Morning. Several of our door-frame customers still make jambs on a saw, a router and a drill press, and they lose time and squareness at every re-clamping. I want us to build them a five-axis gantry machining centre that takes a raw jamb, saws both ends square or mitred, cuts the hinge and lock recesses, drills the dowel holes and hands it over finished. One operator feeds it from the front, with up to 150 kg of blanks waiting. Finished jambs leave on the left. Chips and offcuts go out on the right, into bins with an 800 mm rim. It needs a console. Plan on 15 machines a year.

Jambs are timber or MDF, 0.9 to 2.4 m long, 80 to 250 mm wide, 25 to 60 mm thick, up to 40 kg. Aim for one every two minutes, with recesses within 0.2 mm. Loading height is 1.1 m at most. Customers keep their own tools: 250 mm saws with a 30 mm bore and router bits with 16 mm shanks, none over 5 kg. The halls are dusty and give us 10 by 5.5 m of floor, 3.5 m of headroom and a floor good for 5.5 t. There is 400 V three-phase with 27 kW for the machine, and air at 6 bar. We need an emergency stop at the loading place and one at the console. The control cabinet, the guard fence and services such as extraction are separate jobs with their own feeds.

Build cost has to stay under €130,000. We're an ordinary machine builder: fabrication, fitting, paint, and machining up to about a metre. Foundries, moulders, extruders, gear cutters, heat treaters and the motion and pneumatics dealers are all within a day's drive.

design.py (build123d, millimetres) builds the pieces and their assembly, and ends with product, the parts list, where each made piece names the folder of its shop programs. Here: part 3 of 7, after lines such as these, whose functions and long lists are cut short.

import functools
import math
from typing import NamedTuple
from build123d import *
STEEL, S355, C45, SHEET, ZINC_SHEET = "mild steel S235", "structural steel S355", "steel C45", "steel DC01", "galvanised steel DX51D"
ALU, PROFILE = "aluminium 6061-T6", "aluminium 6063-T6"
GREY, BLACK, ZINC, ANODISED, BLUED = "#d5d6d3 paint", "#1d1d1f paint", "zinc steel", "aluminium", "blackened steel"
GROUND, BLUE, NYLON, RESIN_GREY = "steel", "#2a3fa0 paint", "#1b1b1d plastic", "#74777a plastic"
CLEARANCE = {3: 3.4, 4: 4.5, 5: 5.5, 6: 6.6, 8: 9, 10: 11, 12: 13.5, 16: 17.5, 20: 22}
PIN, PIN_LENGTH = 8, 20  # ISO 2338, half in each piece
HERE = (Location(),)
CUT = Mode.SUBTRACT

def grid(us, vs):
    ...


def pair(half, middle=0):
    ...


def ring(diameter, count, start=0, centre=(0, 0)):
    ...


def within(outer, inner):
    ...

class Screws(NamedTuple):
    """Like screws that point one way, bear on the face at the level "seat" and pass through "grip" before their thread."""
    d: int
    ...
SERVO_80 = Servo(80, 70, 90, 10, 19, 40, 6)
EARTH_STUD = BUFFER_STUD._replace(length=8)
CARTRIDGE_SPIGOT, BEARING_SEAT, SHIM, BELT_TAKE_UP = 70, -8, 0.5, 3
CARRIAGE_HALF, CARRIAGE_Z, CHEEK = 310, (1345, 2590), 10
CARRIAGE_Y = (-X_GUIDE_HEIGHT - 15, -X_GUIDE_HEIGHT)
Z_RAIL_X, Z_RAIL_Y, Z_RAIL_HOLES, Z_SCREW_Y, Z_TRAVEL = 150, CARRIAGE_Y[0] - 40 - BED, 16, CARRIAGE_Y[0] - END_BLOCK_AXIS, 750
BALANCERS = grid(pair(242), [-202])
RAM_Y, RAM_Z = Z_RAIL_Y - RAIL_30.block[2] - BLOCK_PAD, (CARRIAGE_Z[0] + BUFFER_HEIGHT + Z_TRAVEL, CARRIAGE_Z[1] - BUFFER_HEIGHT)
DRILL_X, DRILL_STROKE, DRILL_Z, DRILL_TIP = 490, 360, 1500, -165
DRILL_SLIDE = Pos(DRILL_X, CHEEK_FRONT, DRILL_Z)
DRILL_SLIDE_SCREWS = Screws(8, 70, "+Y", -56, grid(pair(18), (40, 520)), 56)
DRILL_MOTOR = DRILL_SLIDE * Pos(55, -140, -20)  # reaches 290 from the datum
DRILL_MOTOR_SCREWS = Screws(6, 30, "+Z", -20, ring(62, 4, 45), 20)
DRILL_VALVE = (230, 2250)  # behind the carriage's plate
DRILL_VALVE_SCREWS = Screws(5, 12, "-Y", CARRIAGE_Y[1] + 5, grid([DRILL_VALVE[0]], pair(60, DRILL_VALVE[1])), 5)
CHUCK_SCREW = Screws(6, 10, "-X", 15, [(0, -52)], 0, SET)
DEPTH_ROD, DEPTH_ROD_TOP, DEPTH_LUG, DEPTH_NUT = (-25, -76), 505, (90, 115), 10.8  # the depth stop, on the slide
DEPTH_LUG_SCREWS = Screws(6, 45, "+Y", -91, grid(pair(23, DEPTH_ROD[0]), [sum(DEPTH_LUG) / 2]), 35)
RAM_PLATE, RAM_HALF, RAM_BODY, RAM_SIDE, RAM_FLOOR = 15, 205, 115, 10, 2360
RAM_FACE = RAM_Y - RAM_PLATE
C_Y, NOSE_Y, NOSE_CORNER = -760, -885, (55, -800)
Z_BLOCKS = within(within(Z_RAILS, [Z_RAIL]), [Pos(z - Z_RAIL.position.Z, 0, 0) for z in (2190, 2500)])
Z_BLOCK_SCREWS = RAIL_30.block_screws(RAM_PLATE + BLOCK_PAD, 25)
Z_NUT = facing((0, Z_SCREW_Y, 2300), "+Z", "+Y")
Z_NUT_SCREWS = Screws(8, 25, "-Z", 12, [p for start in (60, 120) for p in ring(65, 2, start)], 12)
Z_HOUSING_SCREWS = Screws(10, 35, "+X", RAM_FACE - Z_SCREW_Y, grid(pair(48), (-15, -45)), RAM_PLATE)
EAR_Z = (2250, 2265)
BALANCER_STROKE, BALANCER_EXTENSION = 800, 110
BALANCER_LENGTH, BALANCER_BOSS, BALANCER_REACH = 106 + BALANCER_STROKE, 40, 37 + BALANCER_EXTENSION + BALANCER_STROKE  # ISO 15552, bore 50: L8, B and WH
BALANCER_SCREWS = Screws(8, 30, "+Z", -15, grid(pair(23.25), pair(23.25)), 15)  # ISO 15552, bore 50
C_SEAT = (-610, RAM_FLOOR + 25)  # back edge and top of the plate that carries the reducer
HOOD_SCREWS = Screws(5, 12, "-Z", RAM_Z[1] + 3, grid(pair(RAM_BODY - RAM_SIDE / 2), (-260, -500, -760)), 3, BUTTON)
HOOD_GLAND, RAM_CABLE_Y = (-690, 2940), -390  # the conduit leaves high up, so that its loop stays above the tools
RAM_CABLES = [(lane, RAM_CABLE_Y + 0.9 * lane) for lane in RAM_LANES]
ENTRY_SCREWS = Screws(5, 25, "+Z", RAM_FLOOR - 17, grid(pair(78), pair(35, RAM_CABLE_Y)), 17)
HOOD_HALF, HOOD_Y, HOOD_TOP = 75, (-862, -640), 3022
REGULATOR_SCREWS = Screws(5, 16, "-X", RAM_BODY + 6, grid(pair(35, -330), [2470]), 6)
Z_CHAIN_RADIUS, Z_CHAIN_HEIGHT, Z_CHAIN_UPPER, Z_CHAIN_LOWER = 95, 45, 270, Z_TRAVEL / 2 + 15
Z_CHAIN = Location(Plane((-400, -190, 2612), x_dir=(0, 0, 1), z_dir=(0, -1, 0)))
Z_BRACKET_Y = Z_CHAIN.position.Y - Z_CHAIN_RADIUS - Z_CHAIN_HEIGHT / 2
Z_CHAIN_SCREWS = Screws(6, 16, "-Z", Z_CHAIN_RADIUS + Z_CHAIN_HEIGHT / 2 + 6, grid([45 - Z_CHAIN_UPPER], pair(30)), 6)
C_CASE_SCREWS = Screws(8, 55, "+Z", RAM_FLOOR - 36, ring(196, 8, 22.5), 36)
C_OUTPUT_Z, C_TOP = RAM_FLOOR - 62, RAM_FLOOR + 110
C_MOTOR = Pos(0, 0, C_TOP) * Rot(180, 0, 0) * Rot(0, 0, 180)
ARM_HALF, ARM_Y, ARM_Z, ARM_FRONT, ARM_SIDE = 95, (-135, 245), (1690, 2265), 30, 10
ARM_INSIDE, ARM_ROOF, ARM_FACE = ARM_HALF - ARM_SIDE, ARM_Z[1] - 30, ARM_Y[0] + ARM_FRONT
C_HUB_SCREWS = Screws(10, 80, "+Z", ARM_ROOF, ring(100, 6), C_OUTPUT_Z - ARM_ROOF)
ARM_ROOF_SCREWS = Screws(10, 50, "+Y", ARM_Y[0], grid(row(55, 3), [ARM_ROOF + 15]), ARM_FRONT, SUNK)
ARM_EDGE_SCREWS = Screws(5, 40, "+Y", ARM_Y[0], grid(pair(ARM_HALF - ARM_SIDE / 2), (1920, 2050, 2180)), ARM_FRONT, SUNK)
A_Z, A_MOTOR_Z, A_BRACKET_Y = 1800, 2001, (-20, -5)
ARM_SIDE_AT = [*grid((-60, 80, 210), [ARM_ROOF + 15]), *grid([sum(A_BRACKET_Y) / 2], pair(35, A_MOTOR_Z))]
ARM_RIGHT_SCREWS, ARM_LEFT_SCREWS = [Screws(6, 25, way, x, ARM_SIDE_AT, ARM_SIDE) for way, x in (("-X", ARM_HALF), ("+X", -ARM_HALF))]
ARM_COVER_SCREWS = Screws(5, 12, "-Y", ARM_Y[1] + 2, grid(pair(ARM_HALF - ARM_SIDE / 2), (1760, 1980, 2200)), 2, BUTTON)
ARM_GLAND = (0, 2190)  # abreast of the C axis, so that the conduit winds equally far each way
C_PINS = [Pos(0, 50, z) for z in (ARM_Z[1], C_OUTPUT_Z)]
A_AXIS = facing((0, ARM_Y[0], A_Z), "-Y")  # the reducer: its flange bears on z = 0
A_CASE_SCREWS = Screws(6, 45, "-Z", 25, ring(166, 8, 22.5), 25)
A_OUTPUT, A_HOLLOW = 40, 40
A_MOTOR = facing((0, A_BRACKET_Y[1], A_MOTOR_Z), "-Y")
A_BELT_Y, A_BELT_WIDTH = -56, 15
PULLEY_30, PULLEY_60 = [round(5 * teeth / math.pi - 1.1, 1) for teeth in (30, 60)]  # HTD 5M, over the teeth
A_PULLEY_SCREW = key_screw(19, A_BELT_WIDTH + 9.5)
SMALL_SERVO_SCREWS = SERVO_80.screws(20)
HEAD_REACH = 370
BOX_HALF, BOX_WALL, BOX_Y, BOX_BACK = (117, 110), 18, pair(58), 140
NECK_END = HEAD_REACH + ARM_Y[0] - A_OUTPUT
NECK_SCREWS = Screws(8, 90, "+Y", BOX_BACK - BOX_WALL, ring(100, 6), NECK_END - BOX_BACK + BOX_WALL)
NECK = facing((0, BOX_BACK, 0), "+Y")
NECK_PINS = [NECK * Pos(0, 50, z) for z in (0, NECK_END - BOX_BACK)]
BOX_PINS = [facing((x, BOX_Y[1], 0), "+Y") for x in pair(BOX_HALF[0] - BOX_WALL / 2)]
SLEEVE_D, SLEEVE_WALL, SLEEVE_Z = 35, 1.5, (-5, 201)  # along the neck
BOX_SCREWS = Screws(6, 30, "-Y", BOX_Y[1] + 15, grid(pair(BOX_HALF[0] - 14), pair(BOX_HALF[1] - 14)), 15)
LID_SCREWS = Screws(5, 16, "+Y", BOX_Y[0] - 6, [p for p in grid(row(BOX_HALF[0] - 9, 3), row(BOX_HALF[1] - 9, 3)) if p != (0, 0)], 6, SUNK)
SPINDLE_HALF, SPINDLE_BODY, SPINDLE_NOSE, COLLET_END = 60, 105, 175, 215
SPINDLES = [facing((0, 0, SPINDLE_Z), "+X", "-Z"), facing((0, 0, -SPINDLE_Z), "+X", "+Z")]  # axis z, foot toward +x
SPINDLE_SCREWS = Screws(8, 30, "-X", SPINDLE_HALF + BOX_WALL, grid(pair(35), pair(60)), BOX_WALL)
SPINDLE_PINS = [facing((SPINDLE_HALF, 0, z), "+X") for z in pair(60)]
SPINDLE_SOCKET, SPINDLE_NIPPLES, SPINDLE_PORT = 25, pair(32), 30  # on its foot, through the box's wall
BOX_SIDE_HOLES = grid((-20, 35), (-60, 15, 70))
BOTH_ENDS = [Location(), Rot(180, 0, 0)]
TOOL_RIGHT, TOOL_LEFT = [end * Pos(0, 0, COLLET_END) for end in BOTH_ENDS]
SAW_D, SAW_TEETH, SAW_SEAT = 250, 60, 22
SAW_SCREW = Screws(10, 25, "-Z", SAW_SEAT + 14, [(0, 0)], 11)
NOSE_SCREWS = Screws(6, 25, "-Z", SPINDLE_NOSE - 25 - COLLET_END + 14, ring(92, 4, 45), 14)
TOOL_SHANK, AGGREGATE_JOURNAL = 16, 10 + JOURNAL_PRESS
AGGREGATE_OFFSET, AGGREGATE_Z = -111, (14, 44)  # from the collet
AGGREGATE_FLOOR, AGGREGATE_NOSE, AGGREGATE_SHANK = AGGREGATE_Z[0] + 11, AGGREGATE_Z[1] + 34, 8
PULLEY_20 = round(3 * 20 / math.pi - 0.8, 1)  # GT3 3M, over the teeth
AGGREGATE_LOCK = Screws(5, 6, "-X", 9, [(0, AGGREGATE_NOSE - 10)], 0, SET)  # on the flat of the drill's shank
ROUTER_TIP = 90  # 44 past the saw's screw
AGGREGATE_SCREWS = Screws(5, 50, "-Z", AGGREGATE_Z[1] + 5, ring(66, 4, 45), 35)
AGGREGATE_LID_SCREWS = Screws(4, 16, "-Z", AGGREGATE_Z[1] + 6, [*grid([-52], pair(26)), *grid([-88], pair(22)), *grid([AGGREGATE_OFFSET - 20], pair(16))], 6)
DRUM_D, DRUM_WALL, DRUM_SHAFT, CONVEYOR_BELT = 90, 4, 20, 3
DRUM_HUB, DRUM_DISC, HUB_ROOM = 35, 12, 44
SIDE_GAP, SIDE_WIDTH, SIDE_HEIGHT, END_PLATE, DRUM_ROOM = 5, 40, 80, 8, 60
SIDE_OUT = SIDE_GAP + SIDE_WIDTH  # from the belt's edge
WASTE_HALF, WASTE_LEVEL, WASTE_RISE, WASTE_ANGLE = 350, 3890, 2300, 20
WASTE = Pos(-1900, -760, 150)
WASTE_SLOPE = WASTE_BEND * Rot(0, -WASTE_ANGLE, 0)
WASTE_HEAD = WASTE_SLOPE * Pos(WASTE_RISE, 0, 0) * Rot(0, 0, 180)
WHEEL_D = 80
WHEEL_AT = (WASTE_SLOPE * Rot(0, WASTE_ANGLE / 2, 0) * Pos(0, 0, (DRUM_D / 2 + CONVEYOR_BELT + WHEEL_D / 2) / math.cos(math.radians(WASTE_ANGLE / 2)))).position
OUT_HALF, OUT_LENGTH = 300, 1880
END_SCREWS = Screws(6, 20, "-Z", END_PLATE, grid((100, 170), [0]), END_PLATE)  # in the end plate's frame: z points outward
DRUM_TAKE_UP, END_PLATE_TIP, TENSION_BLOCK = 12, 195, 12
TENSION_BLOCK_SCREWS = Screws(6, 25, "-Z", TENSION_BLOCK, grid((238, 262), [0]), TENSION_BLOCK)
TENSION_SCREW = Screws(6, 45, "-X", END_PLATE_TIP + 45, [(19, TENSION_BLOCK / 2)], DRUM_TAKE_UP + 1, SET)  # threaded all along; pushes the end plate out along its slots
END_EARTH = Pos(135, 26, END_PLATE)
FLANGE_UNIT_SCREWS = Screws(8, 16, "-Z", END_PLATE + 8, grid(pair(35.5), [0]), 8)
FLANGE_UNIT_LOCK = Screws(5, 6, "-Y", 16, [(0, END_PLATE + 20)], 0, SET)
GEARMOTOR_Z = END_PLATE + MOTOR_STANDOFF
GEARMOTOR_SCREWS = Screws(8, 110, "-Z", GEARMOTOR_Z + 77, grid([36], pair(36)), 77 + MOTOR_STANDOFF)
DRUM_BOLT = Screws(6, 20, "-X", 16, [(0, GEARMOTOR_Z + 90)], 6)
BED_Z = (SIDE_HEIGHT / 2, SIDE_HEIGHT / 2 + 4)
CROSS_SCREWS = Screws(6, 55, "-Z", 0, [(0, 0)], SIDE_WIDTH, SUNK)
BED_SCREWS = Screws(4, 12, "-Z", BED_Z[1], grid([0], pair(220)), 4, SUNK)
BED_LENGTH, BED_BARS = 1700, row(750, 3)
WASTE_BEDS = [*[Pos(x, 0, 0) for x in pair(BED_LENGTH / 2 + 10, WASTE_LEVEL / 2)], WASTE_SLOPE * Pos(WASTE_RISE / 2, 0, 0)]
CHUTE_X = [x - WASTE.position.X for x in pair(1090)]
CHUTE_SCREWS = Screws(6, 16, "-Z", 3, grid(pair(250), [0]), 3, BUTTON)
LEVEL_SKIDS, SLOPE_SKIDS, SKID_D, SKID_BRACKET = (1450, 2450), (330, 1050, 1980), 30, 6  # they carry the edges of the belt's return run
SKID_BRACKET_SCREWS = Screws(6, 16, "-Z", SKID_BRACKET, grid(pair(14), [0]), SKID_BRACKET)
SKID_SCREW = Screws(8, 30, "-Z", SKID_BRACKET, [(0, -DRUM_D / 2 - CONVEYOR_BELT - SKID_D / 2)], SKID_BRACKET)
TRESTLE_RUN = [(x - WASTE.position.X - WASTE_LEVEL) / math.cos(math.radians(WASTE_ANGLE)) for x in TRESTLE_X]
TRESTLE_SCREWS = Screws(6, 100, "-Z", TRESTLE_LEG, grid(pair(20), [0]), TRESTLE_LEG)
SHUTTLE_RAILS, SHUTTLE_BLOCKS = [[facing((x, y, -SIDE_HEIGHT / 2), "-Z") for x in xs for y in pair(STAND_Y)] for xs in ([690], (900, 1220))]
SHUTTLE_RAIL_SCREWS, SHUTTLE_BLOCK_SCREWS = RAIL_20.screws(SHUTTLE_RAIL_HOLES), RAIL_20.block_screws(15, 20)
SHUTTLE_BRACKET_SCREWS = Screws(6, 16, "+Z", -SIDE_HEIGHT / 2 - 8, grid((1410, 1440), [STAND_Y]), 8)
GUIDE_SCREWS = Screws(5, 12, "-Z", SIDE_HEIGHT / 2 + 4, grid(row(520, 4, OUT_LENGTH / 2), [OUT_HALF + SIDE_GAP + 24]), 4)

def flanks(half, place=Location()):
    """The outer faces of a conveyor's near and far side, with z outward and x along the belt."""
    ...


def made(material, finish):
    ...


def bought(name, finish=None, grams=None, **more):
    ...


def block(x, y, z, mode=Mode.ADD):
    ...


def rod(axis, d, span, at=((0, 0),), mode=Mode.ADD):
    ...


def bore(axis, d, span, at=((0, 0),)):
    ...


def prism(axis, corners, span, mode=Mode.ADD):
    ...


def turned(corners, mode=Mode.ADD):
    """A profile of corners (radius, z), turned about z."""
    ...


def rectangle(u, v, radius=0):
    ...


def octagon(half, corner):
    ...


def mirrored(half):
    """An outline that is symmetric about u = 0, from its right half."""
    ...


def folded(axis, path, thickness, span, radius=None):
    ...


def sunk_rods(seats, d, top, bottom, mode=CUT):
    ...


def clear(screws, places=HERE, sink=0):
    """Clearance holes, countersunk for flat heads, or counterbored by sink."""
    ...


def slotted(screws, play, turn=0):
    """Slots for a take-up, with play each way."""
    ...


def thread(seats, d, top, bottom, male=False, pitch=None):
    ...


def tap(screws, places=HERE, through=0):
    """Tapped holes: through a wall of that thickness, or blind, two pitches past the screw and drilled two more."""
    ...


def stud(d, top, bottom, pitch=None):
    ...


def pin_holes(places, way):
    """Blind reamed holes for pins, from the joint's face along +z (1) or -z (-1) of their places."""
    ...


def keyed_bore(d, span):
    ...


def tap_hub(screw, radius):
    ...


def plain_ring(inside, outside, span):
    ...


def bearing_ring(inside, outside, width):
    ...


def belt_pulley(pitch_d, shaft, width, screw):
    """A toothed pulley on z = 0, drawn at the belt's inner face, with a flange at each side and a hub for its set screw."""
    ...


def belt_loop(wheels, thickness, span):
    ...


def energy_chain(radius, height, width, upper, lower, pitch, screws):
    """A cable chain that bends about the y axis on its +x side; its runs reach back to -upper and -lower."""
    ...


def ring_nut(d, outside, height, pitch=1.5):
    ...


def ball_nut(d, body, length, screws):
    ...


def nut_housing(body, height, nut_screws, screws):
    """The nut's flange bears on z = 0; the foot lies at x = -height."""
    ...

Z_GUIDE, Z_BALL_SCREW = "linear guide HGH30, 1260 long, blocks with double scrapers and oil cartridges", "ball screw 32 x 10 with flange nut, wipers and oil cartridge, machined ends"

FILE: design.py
@bought(Z_BALL_SCREW, GROUND, 900)
def make_z_nut():
    return ball_nut(32, 50, 75, Z_NUT_SCREWS)


@made(STEEL, BLUED)
def make_z_nut_housing():
    return nut_housing(50, Z_SCREW_Y - RAM_Y, Z_NUT_SCREWS, Z_HOUSING_SCREWS)


# ---- Drill unit

DRILL_CYLINDER, DRILL_SPINDLE = "guided air cylinder, bore 40, stroke 360, with two switches and a hydraulic feed check for the last 100", "drilling motor 1.1 kW 400 V 6000 rpm with chuck"


@bought(DRILL_CYLINDER, ANODISED, 6500)
def make_drill_slide():
    with BuildPart() as part:
        prism("Z", rectangle(pair(70), (-56, 0), 5), (0, 560))
        rod("Z", 46, (560, 650), [(0, -28)])  # feed check
        bore("Z", 20.1, (0, 560), grid(pair(48), [-28]))
        bore("Z", 16.1, (0, 70), [(0, -28)])
        bore("Z", 24.1, (70, 70 + DRILL_STROKE + 20), [(0, -28)])
        clear(DRILL_SLIDE_SCREWS)
        tap(DEPTH_LUG_SCREWS)
    return part.part


@bought(DRILL_CYLINDER, GROUND, 5200)
def make_drill_yoke():
    motor = DRILL_SLIDE.inverse() * DRILL_MOTOR
    with BuildPart() as part:
        prism("Z", [(-70, -2), (-70, -56), (10, motor.position.Y - 45, 10), (100, motor.position.Y - 45, 10), (100, -56), (70, -2)], (-40, -20))
        rod("Z", 20, (-20, 600), grid(pair(48), [-28]))
        rod("Z", 16, (-20, 70 + DRILL_STROKE), [(0, -28)])
        rod("Z", 24, (70 + DRILL_STROKE, 70 + DRILL_STROKE + 20), [(0, -28)])
        sunk_rods([motor], 44, 0, -20)
        clear(DRILL_MOTOR_SCREWS, [motor])
        tap(Screws(12, 20, "-Z", -20, [DEPTH_ROD], 0), through=20)
    return part.part


@made(STEEL, BLUED)
def make_depth_lug():
    """Two jammed nuts on the yoke's rod come down on it and end the feed."""
    with BuildPart() as part:
        block(pair(33, DEPTH_ROD[0]), (DEPTH_LUG_SCREWS.seat, DEPTH_LUG_SCREWS.seat + DEPTH_LUG_SCREWS.grip), DEPTH_LUG)
        bore("Z", CLEARANCE[12], DEPTH_LUG, [DEPTH_ROD])
        clear(DEPTH_LUG_SCREWS)
    return part.part


@bought("ROD M12x560")
def make_depth_rod():
    with BuildPart() as part:
        rod("Z", 12, (-560, 0))
    return part.part


@bought("ISO4032 M12")
def make_depth_nut():
    with BuildPart() as part:
        prism("Z", ring(18 / math.cos(math.pi / 6), 6), (0, DEPTH_NUT))
        bore("Z", 12, (0, DEPTH_NUT))
    return part.part


@bought("5/2 solenoid valve 24 V with flow controls, check valves and two switch inputs", "#8fa0c8 plastic", 420)
def make_drill_valve():
    (x, z), back = DRILL_VALVE, CARRIAGE_Y[1]
    with BuildPart() as part:
        block(pair(10, x), (back, DRILL_VALVE_SCREWS.seat), pair(70, z))
        block(pair(30, x), (back, back + 40), pair(50, z))
        clear(DRILL_VALVE_SCREWS)
    return part.part


@bought(DRILL_SPINDLE, "#2b2b2d paint", 5500)
def make_drill_motor():
    with BuildPart() as part:
        prism("Z", octagon(42, 8), (0, 210))
        rod("Z", 76, (210, 245))
        turned([(0, 0), (10.05, 0), (10.05, 29.95), (22.05, 29.95), (22.05, 180.05), (0, 180.05)], CUT)
        tap(DRILL_MOTOR_SCREWS)
    return part.part


@bought(DRILL_SPINDLE, GROUND, 1500)
def make_drill_shaft():
    with BuildPart() as part:
        turned([(5, -40), (5, -75), (13, -75), (18, -60), (18, -28), (10, -28), (10, 30), (22, 30), (22, 180), (0, 180), (0, -40)])
        tap_hub(CHUCK_SCREW._replace(length=11), 18)
    return part.part


def fluted(d, span, hand=1):
    """Two straight flutes with a cutting edge each; hand is -1 for a left-hand tool."""
    for side in (1, -1):
        prism("Z", [(side * 0.15 * d, 0), (side * d, 0), (side * d, hand * side * d), (side * 0.15 * d, hand * side * d)], span, CUT)


@bought("dowel drill 10 x 125", GROUND, 60)
def make_drill_bit():
    with BuildPart() as part:
        turned([(0, DRILL_TIP), (1, DRILL_TIP + 4), (5, DRILL_TIP + 3), (5, -40), (0, -40)])
        fluted(10, (DRILL_TIP, -80))
    return part.part


# ---- Ram


@made(STEEL, GREY)
def make_ram_plate():
    with BuildPart() as part:
        prism("Y", rectangle(pair(RAM_HALF), RAM_Z, 8), (RAM_FACE, RAM_Y))
        clear(Z_BLOCK_SCREWS, Z_BLOCKS)
        clear(Z_HOUSING_SCREWS, [Z_NUT])
    return part.part


@made(STEEL, GREY)
def make_ram_side():
    with BuildPart() as part:
        prism("X", [(RAM_FACE, RAM_Z[0] + 10), (RAM_FACE, RAM_Z[1]), (NOSE_CORNER[1], RAM_Z[1]), (NOSE_CORNER[1], RAM_FLOOR), (-300, RAM_FLOOR, 90), (-235, RAM_Z[0] + 10)], pair(RAM_SIDE / 2))
        bore("X", REGULATOR_SCREWS.d, pair(RAM_SIDE / 2), REGULATOR_SCREWS.at)
        tap(HOOD_SCREWS._replace(at=[(0, y) for x, y in HOOD_SCREWS.at if x > 0]))
    return part.part


def nose_outline(inset):
    return [(-RAM_BODY + inset, NOSE_CORNER[1]), (-RAM_BODY + inset, NOSE_CORNER[1] - 25 + inset / 2.4), (-NOSE_CORNER[0] + inset / 2.4, NOSE_Y + inset),
            (NOSE_CORNER[0] - inset / 2.4, NOSE_Y + inset), (RAM_BODY - inset, NOSE_CORNER[1] - 25 + inset / 2.4), (RAM_BODY - inset, NOSE_CORNER[1])]


@made(STEEL, GREY)
def make_ram_nose():
    with BuildPart() as part:
        folded("Z", nose_outline(0), 4, (RAM_FLOOR, RAM_Z[1]))
    return part.part


@made(STEEL, GREY)
def make_c_seat():
    inside, span = RAM_BODY - RAM_SIDE, (RAM_FLOOR, C_SEAT[1])
    with BuildPart() as part:
        prism("Z", [(-inside, C_SEAT[0]), *nose_outline(RAM_SIDE)[1:-1], (inside, C_SEAT[0])], span)
        bore("Z", 160, span, [(0, C_Y)])
        tap(C_CASE_SCREWS, [Pos(0, C_Y, 0)], 25)
    return part.part


@made(STEEL, GREY)
def make_ram_floor():
    with BuildPart() as part:
        block(pair(RAM_BODY - RAM_SIDE), (C_SEAT[0], RAM_FACE), (RAM_FLOOR, RAM_FLOOR + 10))
        prism("Z", rectangle(pair(60), pair(48, RAM_CABLE_Y), 20), (RAM_FLOOR, RAM_FLOOR + 10), CUT)
        tap(ENTRY_SCREWS, through=10)
    return part.part


@bought("split cable entry frame with six grommets and cord grips", NYLON, 190)
def make_cable_entry_gland():
    span = (ENTRY_SCREWS.seat, RAM_FLOOR)
    with BuildPart() as part:
        prism("Z", rectangle(pair(90), pair(55, RAM_CABLE_Y), 8), span)
        bore("Z", 12.5, span, RAM_CABLES[1:])
        clear(ENTRY_SCREWS)
    return part.part


@made(STEEL, GREY)
def make_ram_ear():
    """Carries the right balance cylinder; turned over for the left."""
    x, y = BALANCERS[1]
    with BuildPart() as part:
        prism("Z", [(RAM_BODY, RAM_FACE), (RAM_BODY, -235), (x + 40, y - 42, 10), (x + 40, y + 38, 10), (RAM_HALF, y + 38), (RAM_HALF, RAM_FACE)], pair(7.5))
        bore("Z", BALANCER_BOSS + 0.5, pair(7.5), [(x, y)])
        bore("Z", CLEARANCE[BALANCER_SCREWS.d], pair(7.5), [(x + u, y + v) for u, v in BALANCER_SCREWS.at])
    return part.part


@made(STEEL, GREY)
def make_z_chain_bracket():
    z = Z_CHAIN.position.Z + Z_CHAIN_SCREWS.at[0][0]
    with BuildPart() as part:
        prism("Y", [(-RAM_BODY, z - 20), (-RAM_BODY, z + 55), (-455, z + 20, 8), (-455, z - 20, 8)], (Z_BRACKET_Y - 6, Z_BRACKET_Y))
        clear(Z_CHAIN_SCREWS, [Z_CHAIN])
    return part.part


@made(STEEL, GREY)
def make_z_chain_anchor():
    """Takes the chain's standing end, on the carriage's left cheek."""
    x, y, z = Z_CHAIN.position + Vector(0, Z_CHAIN_RADIUS + Z_CHAIN_HEIGHT / 2 + 0.5, 20 - Z_CHAIN_LOWER)
    with BuildPart() as part:
        prism("Y", [(-CARRIAGE_HALF - CHEEK, z - 25), (-CARRIAGE_HALF - CHEEK, z + 45), (x - 55, z + 20, 8), (x - 55, z - 20, 8)], (y, y + 6))
        bore("Y", CLEARANCE[6], (y, y + 6), grid(pair(30, x), [z]))
    return part.part


@bought("energy chain 45 x 110, radius 95", NYLON, 1900)
def make_z_chain():
    return energy_chain(Z_CHAIN_RADIUS, Z_CHAIN_HEIGHT, 110, Z_CHAIN_UPPER, Z_CHAIN_LOWER, 56, Z_CHAIN_SCREWS)


BALANCER = f"air cylinder ISO 15552, bore 50, stroke {BALANCER_STROKE}, rod extended by {BALANCER_EXTENSION}"


@bought(BALANCER, ANODISED, 4000)
def make_balancer():
    with BuildPart() as part:
        prism("Z", octagon(30, 9), (0, BALANCER_LENGTH))
        with Locations(*[Rot(0, 0, turn) * Pos(30, y, BALANCER_LENGTH / 2) for turn in (0, 180, 270) for y in pair(10)]):
            Box(5, 5, BALANCER_LENGTH - 70, mode=CUT)  # switch grooves
        for z in (0, BALANCER_LENGTH - 35):
            prism("Z", rectangle(pair(32), pair(32), 5), (z, z + 35))
            rod("Y", 20, (-52, 0), [(0, z + 18)])  # port with its fitting
        prism("Y", ring(34, 6, 0, (0, BALANCER_LENGTH - 17)), (-66, -40))  # check valve
        rod("Z", BALANCER_BOSS - 0.1, (-29, 0))
        bore("Z", 20.1, (-29, 35))
        bore("Z", 50, (35, BALANCER_LENGTH - 35))
        tap(BALANCER_SCREWS)
    return part.part


@bought(BALANCER, "chrome", 2700)
def make_balancer_rod():
    end = CARRIAGE_Z[0] - EAR_Z[1]
    piston = end + BALANCER_REACH + 35
    with BuildPart() as part:
        turned([(0, end), (10, end), (10, piston), (24.95, piston), (24.95, piston + 36), (0, piston + 36)])
        stud(16, end, end - 32, 1.5)
    return part.part


@bought("self-locking nut M16 x 1.5", ZINC, 35)
def make_rod_nut():
    return ring_nut(16, 27.7, 16)


@bought("precision air regulator G1/4 with gauge and bracket", "#e8e8e4 plastic", 700)
def make_regulator():
    x = RAM_BODY
    with BuildPart() as part:
        block((x, REGULATOR_SCREWS.seat), pair(45, -330), pair(20, 2470))
        block((x, x + 50), pair(24, -330), (2430, 2500))
        rod("Z", 38, (2500, 2560), [(x + 26, -330)])
        rod("X", 42, (x + 50, x + 70), [(-330, 2465)])
        clear(REGULATOR_SCREWS)
    return part.part


@made(SHEET, GREY)
def make_ram_lid():
    span = (RAM_Z[1], HOOD_SCREWS.seat)
    with BuildPart() as part:
        prism("Z", [(-RAM_BODY, -200), *nose_outline(0)[1:-1], (RAM_BODY, -200)], span)
        prism("Z", rectangle(pair(HOOD_HALF - 12), (HOOD_Y[0] + 20, HOOD_Y[1] - 12), 15), span, CUT)
        clear(HOOD_SCREWS)
    return part.part


def hood_wall():
    """Front and right side, about the hood's middle; turned round, its back and left side."""
    half = (HOOD_Y[1] - HOOD_Y[0]) / 2
    folded("Z", [(-HOOD_HALF + 2, -half), (HOOD_HALF, -half), (HOOD_HALF, half)], 2, (HOOD_SCREWS.seat, HOOD_TOP))


@made(SHEET, GREY)
def make_hood_half():
    with BuildPart() as part:
        hood_wall()
    return part.part


@made(SHEET, GREY)
def make_hood_gland_half():
    with BuildPart() as part:
        hood_wall()
        bore("X", 50.5, pair(5, HOOD_HALF), [(sum(HOOD_Y) / 2 - HOOD_GLAND[0], HOOD_GLAND[1])])
    return part.part


@made(SHEET, GREY)
def make_hood_cap():
    with BuildPart() as part:
        prism("Z", rectangle(pair(HOOD_HALF), HOOD_Y, 4), (HOOD_TOP, HOOD_TOP + 2))
    return part.part


# ---- Swivel arm

C_REDUCER, A_REDUCER = "cycloidal reducer 100:1, 400 Nm, with output bearings", "hollow strain wave reducer 50:1, 350 Nm, with crossed-roller bearing"


def c_output_profile(play):
    return [(0, C_OUTPUT_Z), (82, C_OUTPUT_Z), (82, RAM_FLOOR - 46 + play), (60 + play, RAM_FLOOR - 46 + play), (60 + play, RAM_FLOOR - 25 - play), (70 + play, RAM_FLOOR - 25 - play), (70 + play, RAM_FLOOR + 30 + play), (0, RAM_FLOOR + 30 + play)]


@bought(C_REDUCER, GROUND, 9500)
def make_c_reducer():
    with BuildPart() as part:
        turned([(0, RAM_FLOOR - 45), (112, RAM_FLOOR - 45), (112, RAM_FLOOR), (79.98, RAM_FLOOR), (79.98, RAM_FLOOR + 60), (60, RAM_FLOOR + 60), (60, C_TOP), (35, C_TOP), (35, C_TOP - 4),
                (16, C_TOP - 4), (16, C_TOP - 10), (20.05, C_TOP - 10), (20.05, RAM_FLOOR), (0, RAM_FLOOR)])
        turned(c_output_profile(0.05), CUT)
        clear(C_CASE_SCREWS, sink=9)
        tap(SMALL_SERVO_SCREWS, [C_MOTOR])
    return part.part


@bought(C_REDUCER, GROUND, 6500)
def make_c_output():
    with BuildPart() as part:
        turned(c_output_profile(0))
        bore("Z", 60, (C_OUTPUT_Z, C_OUTPUT_Z + 6))
        tap(C_HUB_SCREWS)
        pin_holes(C_PINS[1:], 1)
    return part.part


@bought(C_REDUCER, GROUND, 500)
def make_c_input():
    with BuildPart() as part:
        rod("Z", 40, (RAM_FLOOR + 30.1, C_TOP - 10.1))
        keyed_bore(19, (C_TOP - 42, C_TOP))
    return part.part

@made(ALU, ANODISED)
def make_c_hub():
    """Spigots above and below centre the arm on the reducer."""
    top = C_OUTPUT_Z - ARM_Z[1]
    with BuildPart() as part:
        turned([(15, -5), (29, -5), (29.97, -4), (29.97, 0), (90, 0), (90, top - 1), (89, top), (29.97, top), (29.97, top + 4), (29, top + 5), (15, top + 5)])
        bore("Z", CLEARANCE[C_HUB_SCREWS.d], (0, top), C_HUB_SCREWS.at)
        sunk_rods([Pos(0, 0, -ARM_Z[1]) * C_PINS[0]], PIN, top, 0)
    return part.part


@made(ALU, BLACK)
def make_arm_roof():
    with BuildPart() as part:
        block(pair(ARM_INSIDE), (ARM_FACE, ARM_Y[1]), (ARM_ROOF, ARM_Z[1]))
        bore("Z", 60, (ARM_ROOF, ARM_Z[1]))
        clear(C_HUB_SCREWS)
        sunk_rods(C_PINS[:1], PIN, 0, ARM_ROOF - ARM_Z[1])
        tap(ARM_ROOF_SCREWS)
        for screws in (ARM_RIGHT_SCREWS, ARM_LEFT_SCREWS):
            tap(screws._replace(at=ARM_SIDE_AT[:3]))
    return part.part


@made(ALU, BLACK)
def make_arm_front():
    with BuildPart() as part:
        block(pair(ARM_HALF + 5), (ARM_Y[0], ARM_FACE), ARM_Z)
        bore("Y", 140, (ARM_Y[0], ARM_FACE), [(0, A_Z)])
        clear(ARM_ROOF_SCREWS)
        clear(ARM_EDGE_SCREWS)
        tap(A_CASE_SCREWS, [A_AXIS], ARM_FRONT)
    return part.part


@made(ALU, "#eeeeea paint")
def make_arm_side():
    with BuildPart() as part:
        block(pair(ARM_SIDE / 2), (ARM_FACE, ARM_Y[1]), ARM_Z)
        bore("X", CLEARANCE[6], pair(ARM_SIDE / 2), ARM_SIDE_AT[:3])
        slotted(ARM_RIGHT_SCREWS._replace(seat=ARM_SIDE / 2, at=ARM_SIDE_AT[3:]), BELT_TAKE_UP, 90)
        bore("X", 50.5, pair(ARM_SIDE / 2), [ARM_GLAND])
        for screws in (ARM_EDGE_SCREWS, ARM_COVER_SCREWS):
            tap(screws._replace(at=[(0, z) for x, z in screws.at if x > 0]))
    return part.part


@made(SHEET, "#eeeeea paint")
def make_arm_cover():
    with BuildPart() as part:
        folded("X", [(ARM_FACE, ARM_Z[0] - 4), (ARM_COVER_SCREWS.seat, ARM_Z[0] - 4), (ARM_COVER_SCREWS.seat, ARM_Z[1])], 2, pair(ARM_HALF + 2))
        clear(ARM_COVER_SCREWS)
    return part.part


@made(ALU, ANODISED)
def make_a_motor_bracket():
    with BuildPart() as part:
        block(pair(ARM_INSIDE), A_BRACKET_Y, pair(55, A_MOTOR_Z))
        bore("Y", SERVO_80.spigot, A_BRACKET_Y, [(0, A_MOTOR_Z)])
        tap(SMALL_SERVO_SCREWS, [A_MOTOR], 15)
        for screws in (ARM_RIGHT_SCREWS, ARM_LEFT_SCREWS):
            tap(screws._replace(at=ARM_SIDE_AT[3:]))
    return part.part


def a_output_profile(play):
    hollow = A_HOLLOW / 2
    return [(hollow, A_OUTPUT), (68, A_OUTPUT), (68, 26 - play), (55 + play, 26 - play), (55 + play, 10 + play), (62 + play, 10 + play), (62 + play, -30 - play), (hollow, -30 - play)]


@bought(A_REDUCER, BLUED, 3800)
def make_a_reducer():
    with BuildPart() as part:
        turned([(50, 25), (92, 25), (92, 0), (69.98, 0), (69.98, -65), (28.05, -65), (28.05, -55.05), (40.05, -55.05), (40.05, -30), (50, -30)])
        turned(a_output_profile(0.05), CUT)
        clear(A_CASE_SCREWS)
    return part.part


@bought(A_REDUCER, GROUND, 3400)
def make_a_output():
    head = A_AXIS.inverse() * Pos(0, -HEAD_REACH, A_Z)
    with BuildPart() as part:
        turned(a_output_profile(0))
        bore("Z", 60, (A_OUTPUT - 6, A_OUTPUT))
        tap(NECK_SCREWS, [head])
        pin_holes([head * NECK_PINS[1]], 1)
    return part.part


@bought(A_REDUCER, GROUND, 1300)
def make_a_input():
    """The hollow wave generator with its 60-tooth pulley."""
    r, start = PULLEY_60 / 2, ARM_Y[0] - A_BELT_Y
    with BuildPart() as part:
        turned([(A_HOLLOW / 2, -30.1), (40, -30.1), (40, -55), (28, -55), (28, start), (r, start), (r, start - A_BELT_WIDTH - 4), (A_HOLLOW / 2, start - A_BELT_WIDTH - 4)])
    return part.part


@bought("toothed pulley HTD 30-5M-15, bore 19", ANODISED, 110)
def make_a_motor_pulley():
    return belt_pulley(PULLEY_30, 19, A_BELT_WIDTH, A_PULLEY_SCREW)


@bought("toothed belt HTD 630-5M-15", "#1b1b1d rubber", 35)
def make_a_belt():
    return belt_loop([(0, 0, PULLEY_60 / 2), (0, A_Z - A_MOTOR_Z, PULLEY_30 / 2)], 1.7, (2, 2 + A_BELT_WIDTH))


@bought("conduit gland M50", NYLON, 90)
def make_conduit_gland():
    with BuildPart() as part:
        prism("Z", ring(69, 6), (0, 12))
        rod("Z", 58, (12, 45))
        stud(50, 0, -20, 1.5)
        bore("Z", 43, (-20, 45))
    return part.part


@bought("blanking plug M50", "#d5d6d3 plastic", 20)
def make_blanking_plug():
    with BuildPart() as part:
        rod("Z", 56, (0, 4))
        stud(50, 0, -20, 1.5)
    return part.part


@bought("gland locknut M50 x 1.5", NYLON, 15)
def make_gland_nut():
    return ring_nut(50, 69, 8)


# ---- Head


@made(ALU, ANODISED)
def make_neck():
    length, hollow = NECK_END - BOX_BACK, (SLEEVE_D + 0.06) / 2  # room for the sleeve's glue
    with BuildPart() as part:
        turned([(hollow, -5), (29, -5), (29.97, -4), (29.97, 0), (70, 0), (70, length), (29.97, length), (29.97, length + 4), (29, length + 5), (hollow + 0.5, length + 5), (hollow, length + 4.5)])
        bore("Z", CLEARANCE[NECK_SCREWS.d], (0, length), NECK_SCREWS.at)
        sunk_rods([NECK.inverse() * NECK_PINS[0]], PIN, length, 0)
    return part.part


@made(PROFILE, ANODISED)
def make_cable_sleeve():
    """Turns with the head, and keeps the leads and hoses off the reducer's fast input."""
    return plain_ring(SLEEVE_D - 2 * SLEEVE_WALL, SLEEVE_D, SLEEVE_Z)


@bought("nylon cable bush for a bore of 32", NYLON, 4)
def make_sleeve_bush():
    r = SLEEVE_D / 2 - SLEEVE_WALL + 0.02
    with BuildPart() as part:
        turned([(14, -10), (r - 0.5, -10), (r, -9.5), (r, 0), (19, 0), (19, 3), (14, 3, 2.5)])
    return part.part


def box_shell(span, pocket):
    prism("Y", rectangle(pair(BOX_HALF[0]), pair(BOX_HALF[1]), 3), span)
    prism("Y", rectangle(pair(BOX_HALF[0] - BOX_WALL), pair(BOX_HALF[1] - BOX_WALL), 30), pocket, CUT)


@made(ALU, ANODISED)
def make_box_back():
    with BuildPart() as part:
        box_shell((BOX_Y[1], BOX_BACK), (BOX_Y[1], NECK_SCREWS.seat))
        bore("Y", 60, (NECK_SCREWS.seat, BOX_BACK))
        clear(NECK_SCREWS)
        clear(BOX_SCREWS, sink=BOX_BACK - BOX_SCREWS.seat)
        sunk_rods(NECK_PINS[:1], PIN, 0, -BOX_WALL)
        pin_holes(BOX_PINS, 1)
    return part.part


@made(ALU, ANODISED)
def make_central_box():
    with BuildPart() as part:
        box_shell(BOX_Y, BOX_Y)
        bore("Z", SPINDLE_SOCKET, pair(BOX_HALF[1]))
        bore("Z", 13.5, pair(BOX_HALF[1]), grid(SPINDLE_NIPPLES, [0]))
        sunk_rods(within(SPINDLES, SPINDLE_PINS), PIN, BOX_WALL, 0)
        pin_holes(BOX_PINS, -1)
        for way, x in (("-X", BOX_HALF[0]), ("+X", -BOX_HALF[0])):
            tap(Screws(4, 7, way, x, BOX_SIDE_HOLES, 0))  # for a hood or a blow nozzle
        clear(SPINDLE_SCREWS, SPINDLES)
        tap(BOX_SCREWS)
        tap(LID_SCREWS)
    return part.part


@made(ALU, ANODISED)
def make_box_lid():
    with BuildPart() as part:
        prism("Y", rectangle(pair(BOX_HALF[0]), pair(BOX_HALF[1]), 3), (LID_SCREWS.seat, BOX_Y[0]))
        clear(LID_SCREWS)
    return part.part


SPINDLE = "double-ended spindle motor 7.5 kW 400 V 18000 rpm, ER32, left-hand thread at one end, water-cooled, with thermistor and keyed plug"


def both_ways(half):
    return [*half, *[(r, -z) for r, z in reversed(half)]]


@bought(SPINDLE, "#2a2a2d paint", 11500)
def make_spindle():
    shield = SPINDLE_BODY + 15
    with BuildPart() as part:
        prism("Z", octagon(SPINDLE_HALF, 9), pair(SPINDLE_BODY))
        for side in (1, -1):
            prism("Z", octagon(SPINDLE_HALF, 5), (side * SPINDLE_BODY, side * shield))
        turned(both_ways([(53, SPINDLE_NOSE - 25), (36, SPINDLE_NOSE - 25), (36, SPINDLE_NOSE - 4), (32, SPINDLE_NOSE), (0, SPINDLE_NOSE)]))
        for side in (1, -1):
            bore("Z", 11, (side * (shield - 3), side * shield), ring(138, 4, 45))  # the shields' sunk screws
            for spot in ring(138, 4, 45):
                prism("Z", ring(5.8, 6, 0, spot), (side * (shield - 6), side * shield), CUT)
        rod("X", SPINDLE_SOCKET - 1, (SPINDLE_HALF, SPINDLE_HALF + SPINDLE_PORT))
        rod("X", 12, (SPINDLE_HALF, SPINDLE_HALF + SPINDLE_PORT), grid([0], SPINDLE_NIPPLES))  # to and from the water jacket
        sunk_rods(SPINDLE_PINS, PIN, 0, -PIN_LENGTH / 2 - 1)
        bore("Z", 35.1, pair(SPINDLE_NOSE))
        bore("Z", 60.1, pair(80.05))
        tap(SPINDLE_SCREWS)
        tap(NOSE_SCREWS, [TOOL_LEFT])
    return part.part


@bought(SPINDLE, BLUED, 4500)
def make_spindle_shaft():
    with BuildPart() as part:
        turned(both_ways([(30, 80), (17.5, 80), (17.5, COLLET_END - 34), (20, COLLET_END - 34), (20, COLLET_END - 8), (16, COLLET_END - 8), (11.5, COLLET_END - 40), (0, COLLET_END - 40)]))
        thread([TOOL_LEFT, TOOL_RIGHT], 40, -8, -34, True, 1.5)
    return part.part


@bought("spring collet ER32, bore 16", GROUND, 110)
def make_collet():
    with BuildPart() as part:
        turned([(7.98, -40), (11.5, -40), (16, -8), (16, -5), (13, -5), (13, 0), (7.98, 0)])
        with PolarLocations(10, 4):
            Box(20, 0.8, 68, mode=CUT)
    return part.part


def collet_nut():
    with BuildPart() as part:
        turned([(20, -24), (25, -24), (25, -4), (21, 0), (13.1, 0), (13.1, -5), (20, -5)])
        with Locations((0, 0, -6)):
            with PolarLocations(25, 6):
                Box(5, 6, 12, mode=CUT)  # for the spanner
        thread(HERE, 40, -8, -24, pitch=1.5)
    return part.part


@bought("collet nut ER32, M40 x 1.5", BLUED, 150)
def make_collet_nut():
    return collet_nut()


@bought("collet nut ER32, M40 x 1.5 left-hand thread", BLUED, 150)
def make_left_hand_collet_nut():
    """A spindle's left end turns clockwise, seen from its tool."""
    return collet_nut()


@bought("router bit 16 x 130, carbide", GROUND, 180)
def make_router_bit():
    with BuildPart() as part:
        rod("Z", TOOL_SHANK, (-40, ROUTER_TIP))
        fluted(TOOL_SHANK, (30, ROUTER_TIP))
    return part.part


def teeth(d, count, depth):
    """Teeth with an upright face and a relieved back."""
    return [p for tip, root in zip(ring(d, count), ring(d - 2 * depth, count, 20 / count)) for p in (tip, root)]


@bought("disc cutter 100 with shank cutter 10, left-hand", ANODISED, 380)
def make_disc_cutter():
    with BuildPart() as part:
        turned([(0, -40), (8, -40), (8, 5), (18, 5), (18, 22), (5, 22), (5, 70), (0, 70)])
        prism("Z", [(u, -v) for u, v in reversed(teeth(100, 12, 6))], (18, 22))
        bore("Z", 7, (18, 22), ring(50, 2))
        fluted(10, (30, 70), -1)
    return part.part


@made(C45, BLUED)
def make_saw_arbor():
    with BuildPart() as part:
        turned([(0, -40), (7.5, -40), (TOOL_SHANK / 2, -39.5), (TOOL_SHANK / 2, 8), (20, 8), (35, SAW_SEAT - 6), (35, SAW_SEAT), (14.98, SAW_SEAT), (14.98, SAW_SEAT + 2.5), (0, SAW_SEAT + 2.5)])  # bore 30 saws
        tap(SAW_SCREW._replace(grip=SAW_SCREW.grip + 0.5))
    return part.part


@bought("carbide-tipped saw blade 250 x 3 x 30, 60 teeth", GROUND, 1050)
def make_saw_blade():
    with BuildPart() as part:
        prism("Z", teeth(SAW_D, SAW_TEETH, 8), (SAW_SEAT, SAW_SEAT + 3))
        bore("Z", 30, (SAW_SEAT, SAW_SEAT + 3))
        with Locations((0, 0, SAW_SEAT + 1.5)):
            with PolarLocations(SAW_D / 2 - 14, 4, 1):
                Box(22, 1.2, 3, mode=CUT)  # expansion slots
            with PolarLocations(0.32 * SAW_D, 4, 45):
                Box(1.2, 36, 3, mode=CUT)  # damping slots, straight
    return part.part


@made(C45, BLUED)
def make_saw_flange():
    hole = CLEARANCE[SAW_SCREW.d] / 2
    with BuildPart() as part:
        turned([(hole, SAW_SEAT + 3), (35, SAW_SEAT + 3), (35, SAW_SEAT + 8), (16, SAW_SCREW.seat), (hole, SAW_SCREW.seat)])
    return part.part


@made(ALU, BLACK)
def make_aggregate_flange():
    foot = NOSE_SCREWS.seat - NOSE_SCREWS.grip
    with BuildPart() as part:
        turned([(36.05, foot), (54, foot), (54, NOSE_SCREWS.seat), (40, NOSE_SCREWS.seat), (40, AGGREGATE_Z[0]), (27, AGGREGATE_Z[0]), (27, foot + 27), (36.05, foot + 27)])
        clear(NOSE_SCREWS)
        tap(AGGREGATE_SCREWS)
    return part.part


AGGREGATE_OUTLINE = [(36, -36, 10), (36, 36, 10), (-36, 36, 20), (AGGREGATE_OFFSET - 30, 22, 8), (AGGREGATE_OFFSET - 30, -22, 8), (-36, -36, 20)]


@made(ALU, "#dfe3e0 paint")
def make_aggregate_case():
    floor = AGGREGATE_FLOOR
    with BuildPart() as part:
        prism("Z", AGGREGATE_OUTLINE, AGGREGATE_Z)
        prism("Z", rectangle((AGGREGATE_OFFSET - 16.5, 18), pair(16.5), 16), (floor, AGGREGATE_Z[1]), CUT)
        bore("Z", 21, AGGREGATE_Z, [(0, 0), (AGGREGATE_OFFSET, 0)])
        bore("Z", 26, (floor - 8, floor), [(AGGREGATE_OFFSET, 0)])
        clear(AGGREGATE_SCREWS)
        tap(AGGREGATE_LID_SCREWS)
    return part.part


@made(ALU, "#dfe3e0 paint")
def make_aggregate_lid():
    span = (AGGREGATE_Z[1], AGGREGATE_Z[1] + 11)
    with BuildPart() as part:
        prism("Z", AGGREGATE_OUTLINE, span)
        bore("Z", 21, span, [(0, 0), (AGGREGATE_OFFSET, 0)])
        bore("Z", 26, (span[0], span[0] + 8), [(0, 0), (AGGREGATE_OFFSET, 0)])
        clear(AGGREGATE_SCREWS, sink=6)
        clear(AGGREGATE_LID_SCREWS, sink=5)
    return part.part


@bought("toothed pulley GT3 20-3M-15 with flanges, press bore 10", GROUND, 28)
def make_aggregate_pulley():
    """Drawn at the belt's inner face. Its bosses space the bearings' inner rings."""
    r, low, high, hole = PULLEY_20 / 2, AGGREGATE_FLOOR, AGGREGATE_Z[1], (AGGREGATE_JOURNAL - 0.03) / 2
    end = lambda z, way: [(hole, z), (7, z), (7, z + way), (r + 2.5, z + way), (r + 2.5, z + 1.8 * way), (r, z + 1.8 * way)]
    with BuildPart() as part:
        turned(end(low, 1) + end(high, -1)[::-1])
    return part.part


@made(C45, BLUED)
def make_aggregate_input():
    r, end = AGGREGATE_JOURNAL / 2, AGGREGATE_Z[1] + 12
    with BuildPart() as part:
        turned([(0, -40), (7.5, -40), (TOOL_SHANK / 2, -39.5), (TOOL_SHANK / 2, AGGREGATE_FLOOR), (r, AGGREGATE_FLOOR), (r, end - 0.5), (r - 0.5, end), (0, end)])
    return part.part


@made(C45, BLUED)
def make_aggregate_output():
    """Its nose takes a plain shank, which holds either way round."""
    r, start, shoulder = AGGREGATE_JOURNAL / 2, AGGREGATE_Z[0] + 2, AGGREGATE_Z[1] + 8
    with BuildPart() as part:
        turned([(0, start), (r - 0.5, start), (r, start + 0.5), (r, shoulder), (7, shoulder), (7, shoulder + 1), (9, shoulder + 1), (9, AGGREGATE_NOSE - 1), (8, AGGREGATE_NOSE), (0, AGGREGATE_NOSE)])
        bore("Z", AGGREGATE_SHANK, (AGGREGATE_NOSE - 18, AGGREGATE_NOSE))
        bore("Z", AGGREGATE_SHANK - 0.2, (AGGREGATE_NOSE - 20, AGGREGATE_NOSE))
        tap(AGGREGATE_LOCK, through=7)
    return part.part


@bought("hinge drill 8 x 47, left-hand, shank 8 with flat", GROUND, 15)
def make_aggregate_drill():
    r = AGGREGATE_SHANK / 2 - 0.01
    with BuildPart() as part:
        turned([(0, -18), (r - 0.5, -18), (r, -17.5), (r, 26), (1, 25), (0, 29)])
        block((AGGREGATE_LOCK.seat - AGGREGATE_LOCK.length, r), pair(r), (-15, -5), CUT)
        fluted(8, (3, 29), -1)
    return part.part


@bought("toothed belt GT3 282-3M-15", "#1b1b1d rubber", 12)
def make_aggregate_belt():
    """Passes 1.5 Nm at 6000 rpm."""
    return belt_loop([(0, 0, PULLEY_20 / 2), (AGGREGATE_OFFSET, 0, PULLEY_20 / 2)], 1.3, pair(7.5, (AGGREGATE_FLOOR + AGGREGATE_Z[1]) / 2))


@bought("BEARING 6000")
def make_small_bearing_outer():
    return bearing_ring(15.2, 26, 8)


@bought("BEARING 6000")
def make_small_bearing_inner():
    return bearing_ring(10, 15.1, 8)


# ---- Conveyors


def side_profile(span, y):
    """Aluminium frame section 40 x 80 along x, with a web on its middle line that takes the screws."""
    half, high = SIDE_WIDTH / 2, SIDE_HEIGHT / 2
    block(span, pair(half, y), pair(high))
    for z in pair(20):
        prism("X", rectangle(pair(half - 7, y), pair(14, z), 3), span, CUT)
        for side in pair(half, y):
            prism("X", rectangle(pair(2.5, side), pair(4, z)), span, CUT)


def conveyor_side(half, length, beds, more=()):
    """The near side between two drums; the far side is the same, turned about the belt's middle line."""
    face, head = flanks(half)[:1], flanks(half, Pos(length, 0, 0) * Rot(0, 0, 180))[1:]
    with BuildPart() as part:
        side_profile((DRUM_ROOM, length - DRUM_ROOM), -half - SIDE_GAP - SIDE_WIDTH / 2)
        tap(END_SCREWS, face + head)
        if length != WASTE_LEVEL:
            tap(TENSION_BLOCK_SCREWS, head)
        clear(CROSS_SCREWS, [face[0] * Pos(bed + x, 0, 0) for bed in beds for x in BED_BARS])
        for screws, spots in more:
            tap(screws, [face[0] * Pos(x, 0, 0) for x in spots])
        if half == OUT_HALF:
            tap(GUIDE_SCREWS, BOTH_ENDS[1:], 6)
            tap(SHUTTLE_BRACKET_SCREWS, BOTH_ENDS[1:], 6)
            tap(SHUTTLE_RAIL_SCREWS, [turn * place for turn, place in zip(BOTH_ENDS, SHUTTLE_RAILS)], 6)
    return part.part


@made(PROFILE, ANODISED)
def make_level_side():
    return conveyor_side(WASTE_HALF, WASTE_LEVEL, [place.position.X for place in WASTE_BEDS[:2]], [(CHUTE_SCREWS, CHUTE_X), (SKID_BRACKET_SCREWS, LEVEL_SKIDS)])


@made(PROFILE, ANODISED)
def make_slope_side():
    return conveyor_side(WASTE_HALF, WASTE_RISE, [WASTE_RISE / 2], [(TRESTLE_SCREWS, TRESTLE_RUN), (SKID_BRACKET_SCREWS, SLOPE_SKIDS)])


@made(PROFILE, ANODISED)
def make_outfeed_side():
    return conveyor_side(OUT_HALF, OUT_LENGTH, [OUT_LENGTH / 2])


def cross_bar(half):
    with BuildPart() as part:
        block(pair(10), pair(half + SIDE_GAP), (-10, BED_Z[0]))
        tap(CROSS_SCREWS, flanks(half))
        tap(BED_SCREWS)
    return part.part


@made(ALU, ANODISED)
def make_waste_bar():
    return cross_bar(WASTE_HALF)


@made(ALU, ANODISED)
def make_outfeed_bar():
    return cross_bar(OUT_HALF)


def bed(half):
    with BuildPart() as part:
        prism("Z", rectangle(pair(BED_LENGTH / 2), pair(half), 10), BED_Z)
        clear(BED_SCREWS, [Pos(x, 0, 0) for x in BED_BARS])
    return part.part


@made(ALU, ANODISED)
def make_waste_bed():
    return bed(WASTE_HALF)


@made(ALU, ANODISED)
def make_outfeed_bed():
    return bed(OUT_HALF)


@made(STEEL, ZINC)
def make_end_plate():
    with BuildPart() as part:
        prism("Z", [(-48, -47, 45), (70, -47, 20), (END_PLATE_TIP, -36, 6), (END_PLATE_TIP, 36, 6), (70, 47, 20), (-48, 47, 45)], (0, END_PLATE))
        bore("Z", HUB_ROOM, (0, END_PLATE))
        slotted(END_SCREWS, DRUM_TAKE_UP)
        tap(EARTH_STUD, [END_EARTH], END_PLATE)
        tap(FLANGE_UNIT_SCREWS, through=END_PLATE)
        tap(GEARMOTOR_SCREWS, through=END_PLATE)
    return part.part


@made(STEEL, ZINC)
def make_tension_block():
    back = TENSION_SCREW.seat - TENSION_SCREW.grip
    with BuildPart() as part:
        prism("Z", [(back - 12, -11, 3), (274, -11, 3), (274, 11, 3), (back, 11, 2), (back, 28, 3), (back - 12, 28, 3)], (0, TENSION_BLOCK))
        clear(TENSION_BLOCK_SCREWS)
        tap(TENSION_SCREW, through=12)
    return part.part


BEND_ARMS = [Rot(0, 0, 180 - WASTE_ANGLE / 2), Rot(0, 0, WASTE_ANGLE / 2)]
WHEEL_LIFT = math.hypot(WHEEL_AT.X - WASTE_LEVEL, WHEEL_AT.Z)
WHEEL_SCREW = Screws(8, 90, "+Z", -82, [(0, WHEEL_LIFT)], 82)


@made(STEEL, ZINC)
def make_bend_plate():
    """Symmetric about y, which halves the bend."""
    tip = [tuple((BEND_ARMS[1] * Pos(195, v)).position)[:2] for v in (-38, 38)]
    with BuildPart() as part:
        prism("Z", mirrored([(25, -42, 100), (*tip[0], 6), (*tip[1], 6), (24, WHEEL_LIFT + 22, 20)]), (0, END_PLATE))
        bore("Z", HUB_ROOM, (0, END_PLATE))
        clear(END_SCREWS, BEND_ARMS)
        tap(FLANGE_UNIT_SCREWS, through=END_PLATE)
        tap(WHEEL_SCREW, through=END_PLATE)
    return part.part


@made("acetal (POM)", "#2f6fd6 plastic")
def make_hold_down_wheel():
    with BuildPart() as part:
        turned([(8.1, -76), (WHEEL_D / 2 - 2, -76), (WHEEL_D / 2, -74), (WHEEL_D / 2, -54), (16, -54), (16, -0.5), (8.1, -0.5)])
    return part.part


@made(STEEL, ZINC)
def make_wheel_axle():
    hole = CLEARANCE[WHEEL_SCREW.d] / 2
    with BuildPart() as part:
        turned([(hole, WHEEL_SCREW.seat), (12, WHEEL_SCREW.seat), (12, -76.5), (8, -76.5), (8, -0.5), (7.5, 0), (hole, 0)])
    return part.part


def drum_tube(half):
    with BuildPart() as part:
        rod("Y", DRUM_D, pair(half))
        bore("Y", DRUM_D - 2 * DRUM_WALL, pair(half))
    return part.part


@made(STEEL, ZINC)
def make_waste_drum():
    return drum_tube(WASTE_HALF)


@made(STEEL, ZINC)
def make_outfeed_drum():
    return drum_tube(OUT_HALF)


@made(STEEL, ZINC)
def make_drum_disc():
    span = pair(DRUM_DISC / 2)
    with BuildPart() as part:
        rod("Y", DRUM_D - 2 * DRUM_WALL - 0.2, span)
        bore("Y", DRUM_HUB + 0.2, span)
        bore("Y", 6.5, span, [(29, 0)])  # vent
    return part.part


@made(STEEL, ZINC)
def make_drum_hub():
    """Carries the belt's pull from the disc out to 15 from the bearing: the weld on the shaft sees 19 MPa at the rated torque."""
    return plain_ring(DRUM_SHAFT + 0.1, DRUM_HUB, (-20, SIDE_OUT + 1))


@made(STEEL, ZINC)
def make_skid_bracket():
    with BuildPart() as part:
        prism("Z", mirrored([(16, SKID_SCREW.at[0][1] - 16, 8), (25, 14, 6)]), (0, SKID_BRACKET))
        clear(SKID_BRACKET_SCREWS)
        clear(SKID_SCREW)
    return part.part


@made("acetal (POM)", "#eeeeea plastic")
def make_return_skid():
    with BuildPart() as part:
        rod("Z", SKID_D, (-74, 0))
        tap(SKID_SCREW._replace(at=[(0, 0)]))
    return part.part


def drum_shaft(half, driven):
    """A driven shaft reaches on through the gearbox at +y."""
    end = half + SIDE_OUT + END_PLATE + 23.5
    with BuildPart() as part:
        rod("Y", DRUM_SHAFT, (-end, half + SIDE_OUT + GEARMOTOR_Z + 102 if driven else end))
        if driven:
            tap(DRUM_BOLT, flanks(half)[1:], DRUM_SHAFT)
    return part.part


@made(STEEL, ZINC)
def make_waste_idler_shaft():
    return drum_shaft(WASTE_HALF, False)


@made(STEEL, ZINC)
def make_waste_drive_shaft():
    return drum_shaft(WASTE_HALF, True)


@made(STEEL, ZINC)
def make_outfeed_idler_shaft():
    return drum_shaft(OUT_HALF, False)


@made(STEEL, ZINC)
def make_outfeed_drive_shaft():
    return drum_shaft(OUT_HALF, True)


FLANGE_UNIT, CONVEYOR_DRIVE = "sealed flange bearing unit KFL004, bore 20", "geared induction motor 0.37 kW 400 V, worm 40:1, hollow shaft 20"


@bought(FLANGE_UNIT, ZINC, 110)
def make_flange_unit():
    with BuildPart() as part:
        prism("Z", [(58, 0, 10), (0, 30, 25), (-58, 0, 10), (0, -30, 25)], (END_PLATE, FLANGE_UNIT_SCREWS.seat))
        rod("Z", 50, (END_PLATE, END_PLATE + 15))
        bore("Z", 32.1, (END_PLATE, END_PLATE + 15))
        clear(FLANGE_UNIT_SCREWS)
    return part.part


@bought(FLANGE_UNIT, GROUND, 70)
def make_flange_unit_ring():
    with BuildPart() as part:
        rod("Z", 32, (END_PLATE + 1, END_PLATE + 24.5))
        bore("Z", DRUM_SHAFT + 0.02, (END_PLATE, END_PLATE + 25))
        tap(FLANGE_UNIT_LOCK, through=7)
    return part.part


def induction_motor(d, start, length, at):
    """A finned motor along y, with its fan cowl."""
    u, v = at
    rod("Y", 0.86 * d, (start, start + length), [at])
    prism("Y", [p for tip, root in zip(ring(d, 18, 0, at), ring(0.84 * d, 18, 10, at)) for p in (tip, root)], (start + 0.06 * length, start + 0.7 * length))
    rod("Y", d, (start + 0.7 * length, start + 0.97 * length), [at])
    block(pair(30, u), (start + 0.08 * length, start + 0.45 * length), (v, v + d / 2 + 22))  # terminal box


def gearmotor(motor_side):
    span = (GEARMOTOR_Z, GEARMOTOR_SCREWS.seat)
    with BuildPart() as part:
        prism("Z", rectangle((-72, 48), pair(56), 12), span)
        induction_motor(112, 56 * motor_side, 190 * motor_side, (-40, GEARMOTOR_Z + 45))
        bore("Z", 35.1, span)
        bore("Z", 60.1, pair(12.05, sum(span) / 2))
        clear(GEARMOTOR_SCREWS)
    return part.part


@bought(CONVEYOR_DRIVE, "#a9abae paint", 7200)
def make_waste_gearmotor():
    return gearmotor(-1)


@bought(CONVEYOR_DRIVE, "#a9abae paint", 7200)
def make_outfeed_gearmotor():
    return gearmotor(1)


@bought(CONVEYOR_DRIVE, GROUND, 800)
def make_conveyor_output():
    with BuildPart() as part:
        rod("Z", 35, (GEARMOTOR_Z, GEARMOTOR_Z + 102))
        rod("Z", 60, pair(12, (GEARMOTOR_Z + GEARMOTOR_SCREWS.seat) / 2))
        bore("Z", DRUM_SHAFT + 0.04, (GEARMOTOR_Z, GEARMOTOR_Z + 102))
        clear(DRUM_BOLT._replace(grip=8), sink=3)
    return part.part


def waste_outline(offset):
    """The waste belt's path, at an offset outside the drums."""
    r, head = DRUM_D / 2 + offset, WASTE_HEAD.position
    wheel = WHEEL_D / 2 + CONVEYOR_BELT - offset
    on = lambda centre, radius, angles: [(centre[0] + radius * math.cos(math.radians(a)), centre[1] + radius * math.sin(math.radians(a))) for a in angles]
    arcs = [on((0, 0), r, (90, 180, 270)), on((WASTE_LEVEL, 0), r, (270, 270 + WASTE_ANGLE / 2, 270 + WASTE_ANGLE)),
            on((head.X, head.Z), r, (WASTE_ANGLE - 90, WASTE_ANGLE, WASTE_ANGLE + 90)), on((WHEEL_AT.X, WHEEL_AT.Z), wheel, (270 + WASTE_ANGLE, 270 + WASTE_ANGLE / 2, 270))]
    with BuildSketch(Plane.XZ, mode=Mode.PRIVATE) as sketch:
        with BuildLine():
            for arc, following in zip(arcs, arcs[1:] + arcs[:1]):
                ThreePointArc(*arc)
                Line(arc[2], following[0])
        make_face()
    return sketch.sketch


@bought("endless PVC conveyor belt 700 x 3 with side walls and cleats", "#6b9bf5 rubber", 35500)
def make_waste_belt():
    top = DRUM_D / 2 + CONVEYOR_BELT
    with BuildPart() as part:
        extrude(waste_outline(CONVEYOR_BELT), WASTE_HALF, both=True)
        for y in (-WASTE_HALF + 36, WASTE_HALF - 46):
            extrude(waste_outline(26).moved(Pos(0, y, 0)), 10, dir=(0, 1, 0))
        extrude(waste_outline(0), WASTE_HALF, both=True, mode=CUT)
        with Locations(*[place * Pos(0, y, top + 7) for place in [*[Pos(x, 0, 0) for x in (600, 1900, 3200)], WASTE_SLOPE * Pos(1000, 0, 0)] for y in pair(135)]):
            Box(6, 240, 16)
    return part.part


@bought("endless PVC conveyor belt 600 x 3", "#93a088 rubber", 8500)
def make_outfeed_belt():
    return belt_loop([(0, 0, DRUM_D / 2), (OUT_LENGTH, 0, DRUM_D / 2)], CONVEYOR_BELT, pair(OUT_HALF))


@made(ZINC_SHEET, ZINC)
def make_chute():
    """Stands on the floor, carries the level run and leads the chips onto it."""
    floor = -WASTE.position.Z
    with BuildPart() as part:
        folded("X", [(floor, 50), (floor, 0), (85, 0), (145, 60)], 3, pair(350))
        bore("Z", 70, (0, 3))
        clear(CHUTE_SCREWS)
    return part.part
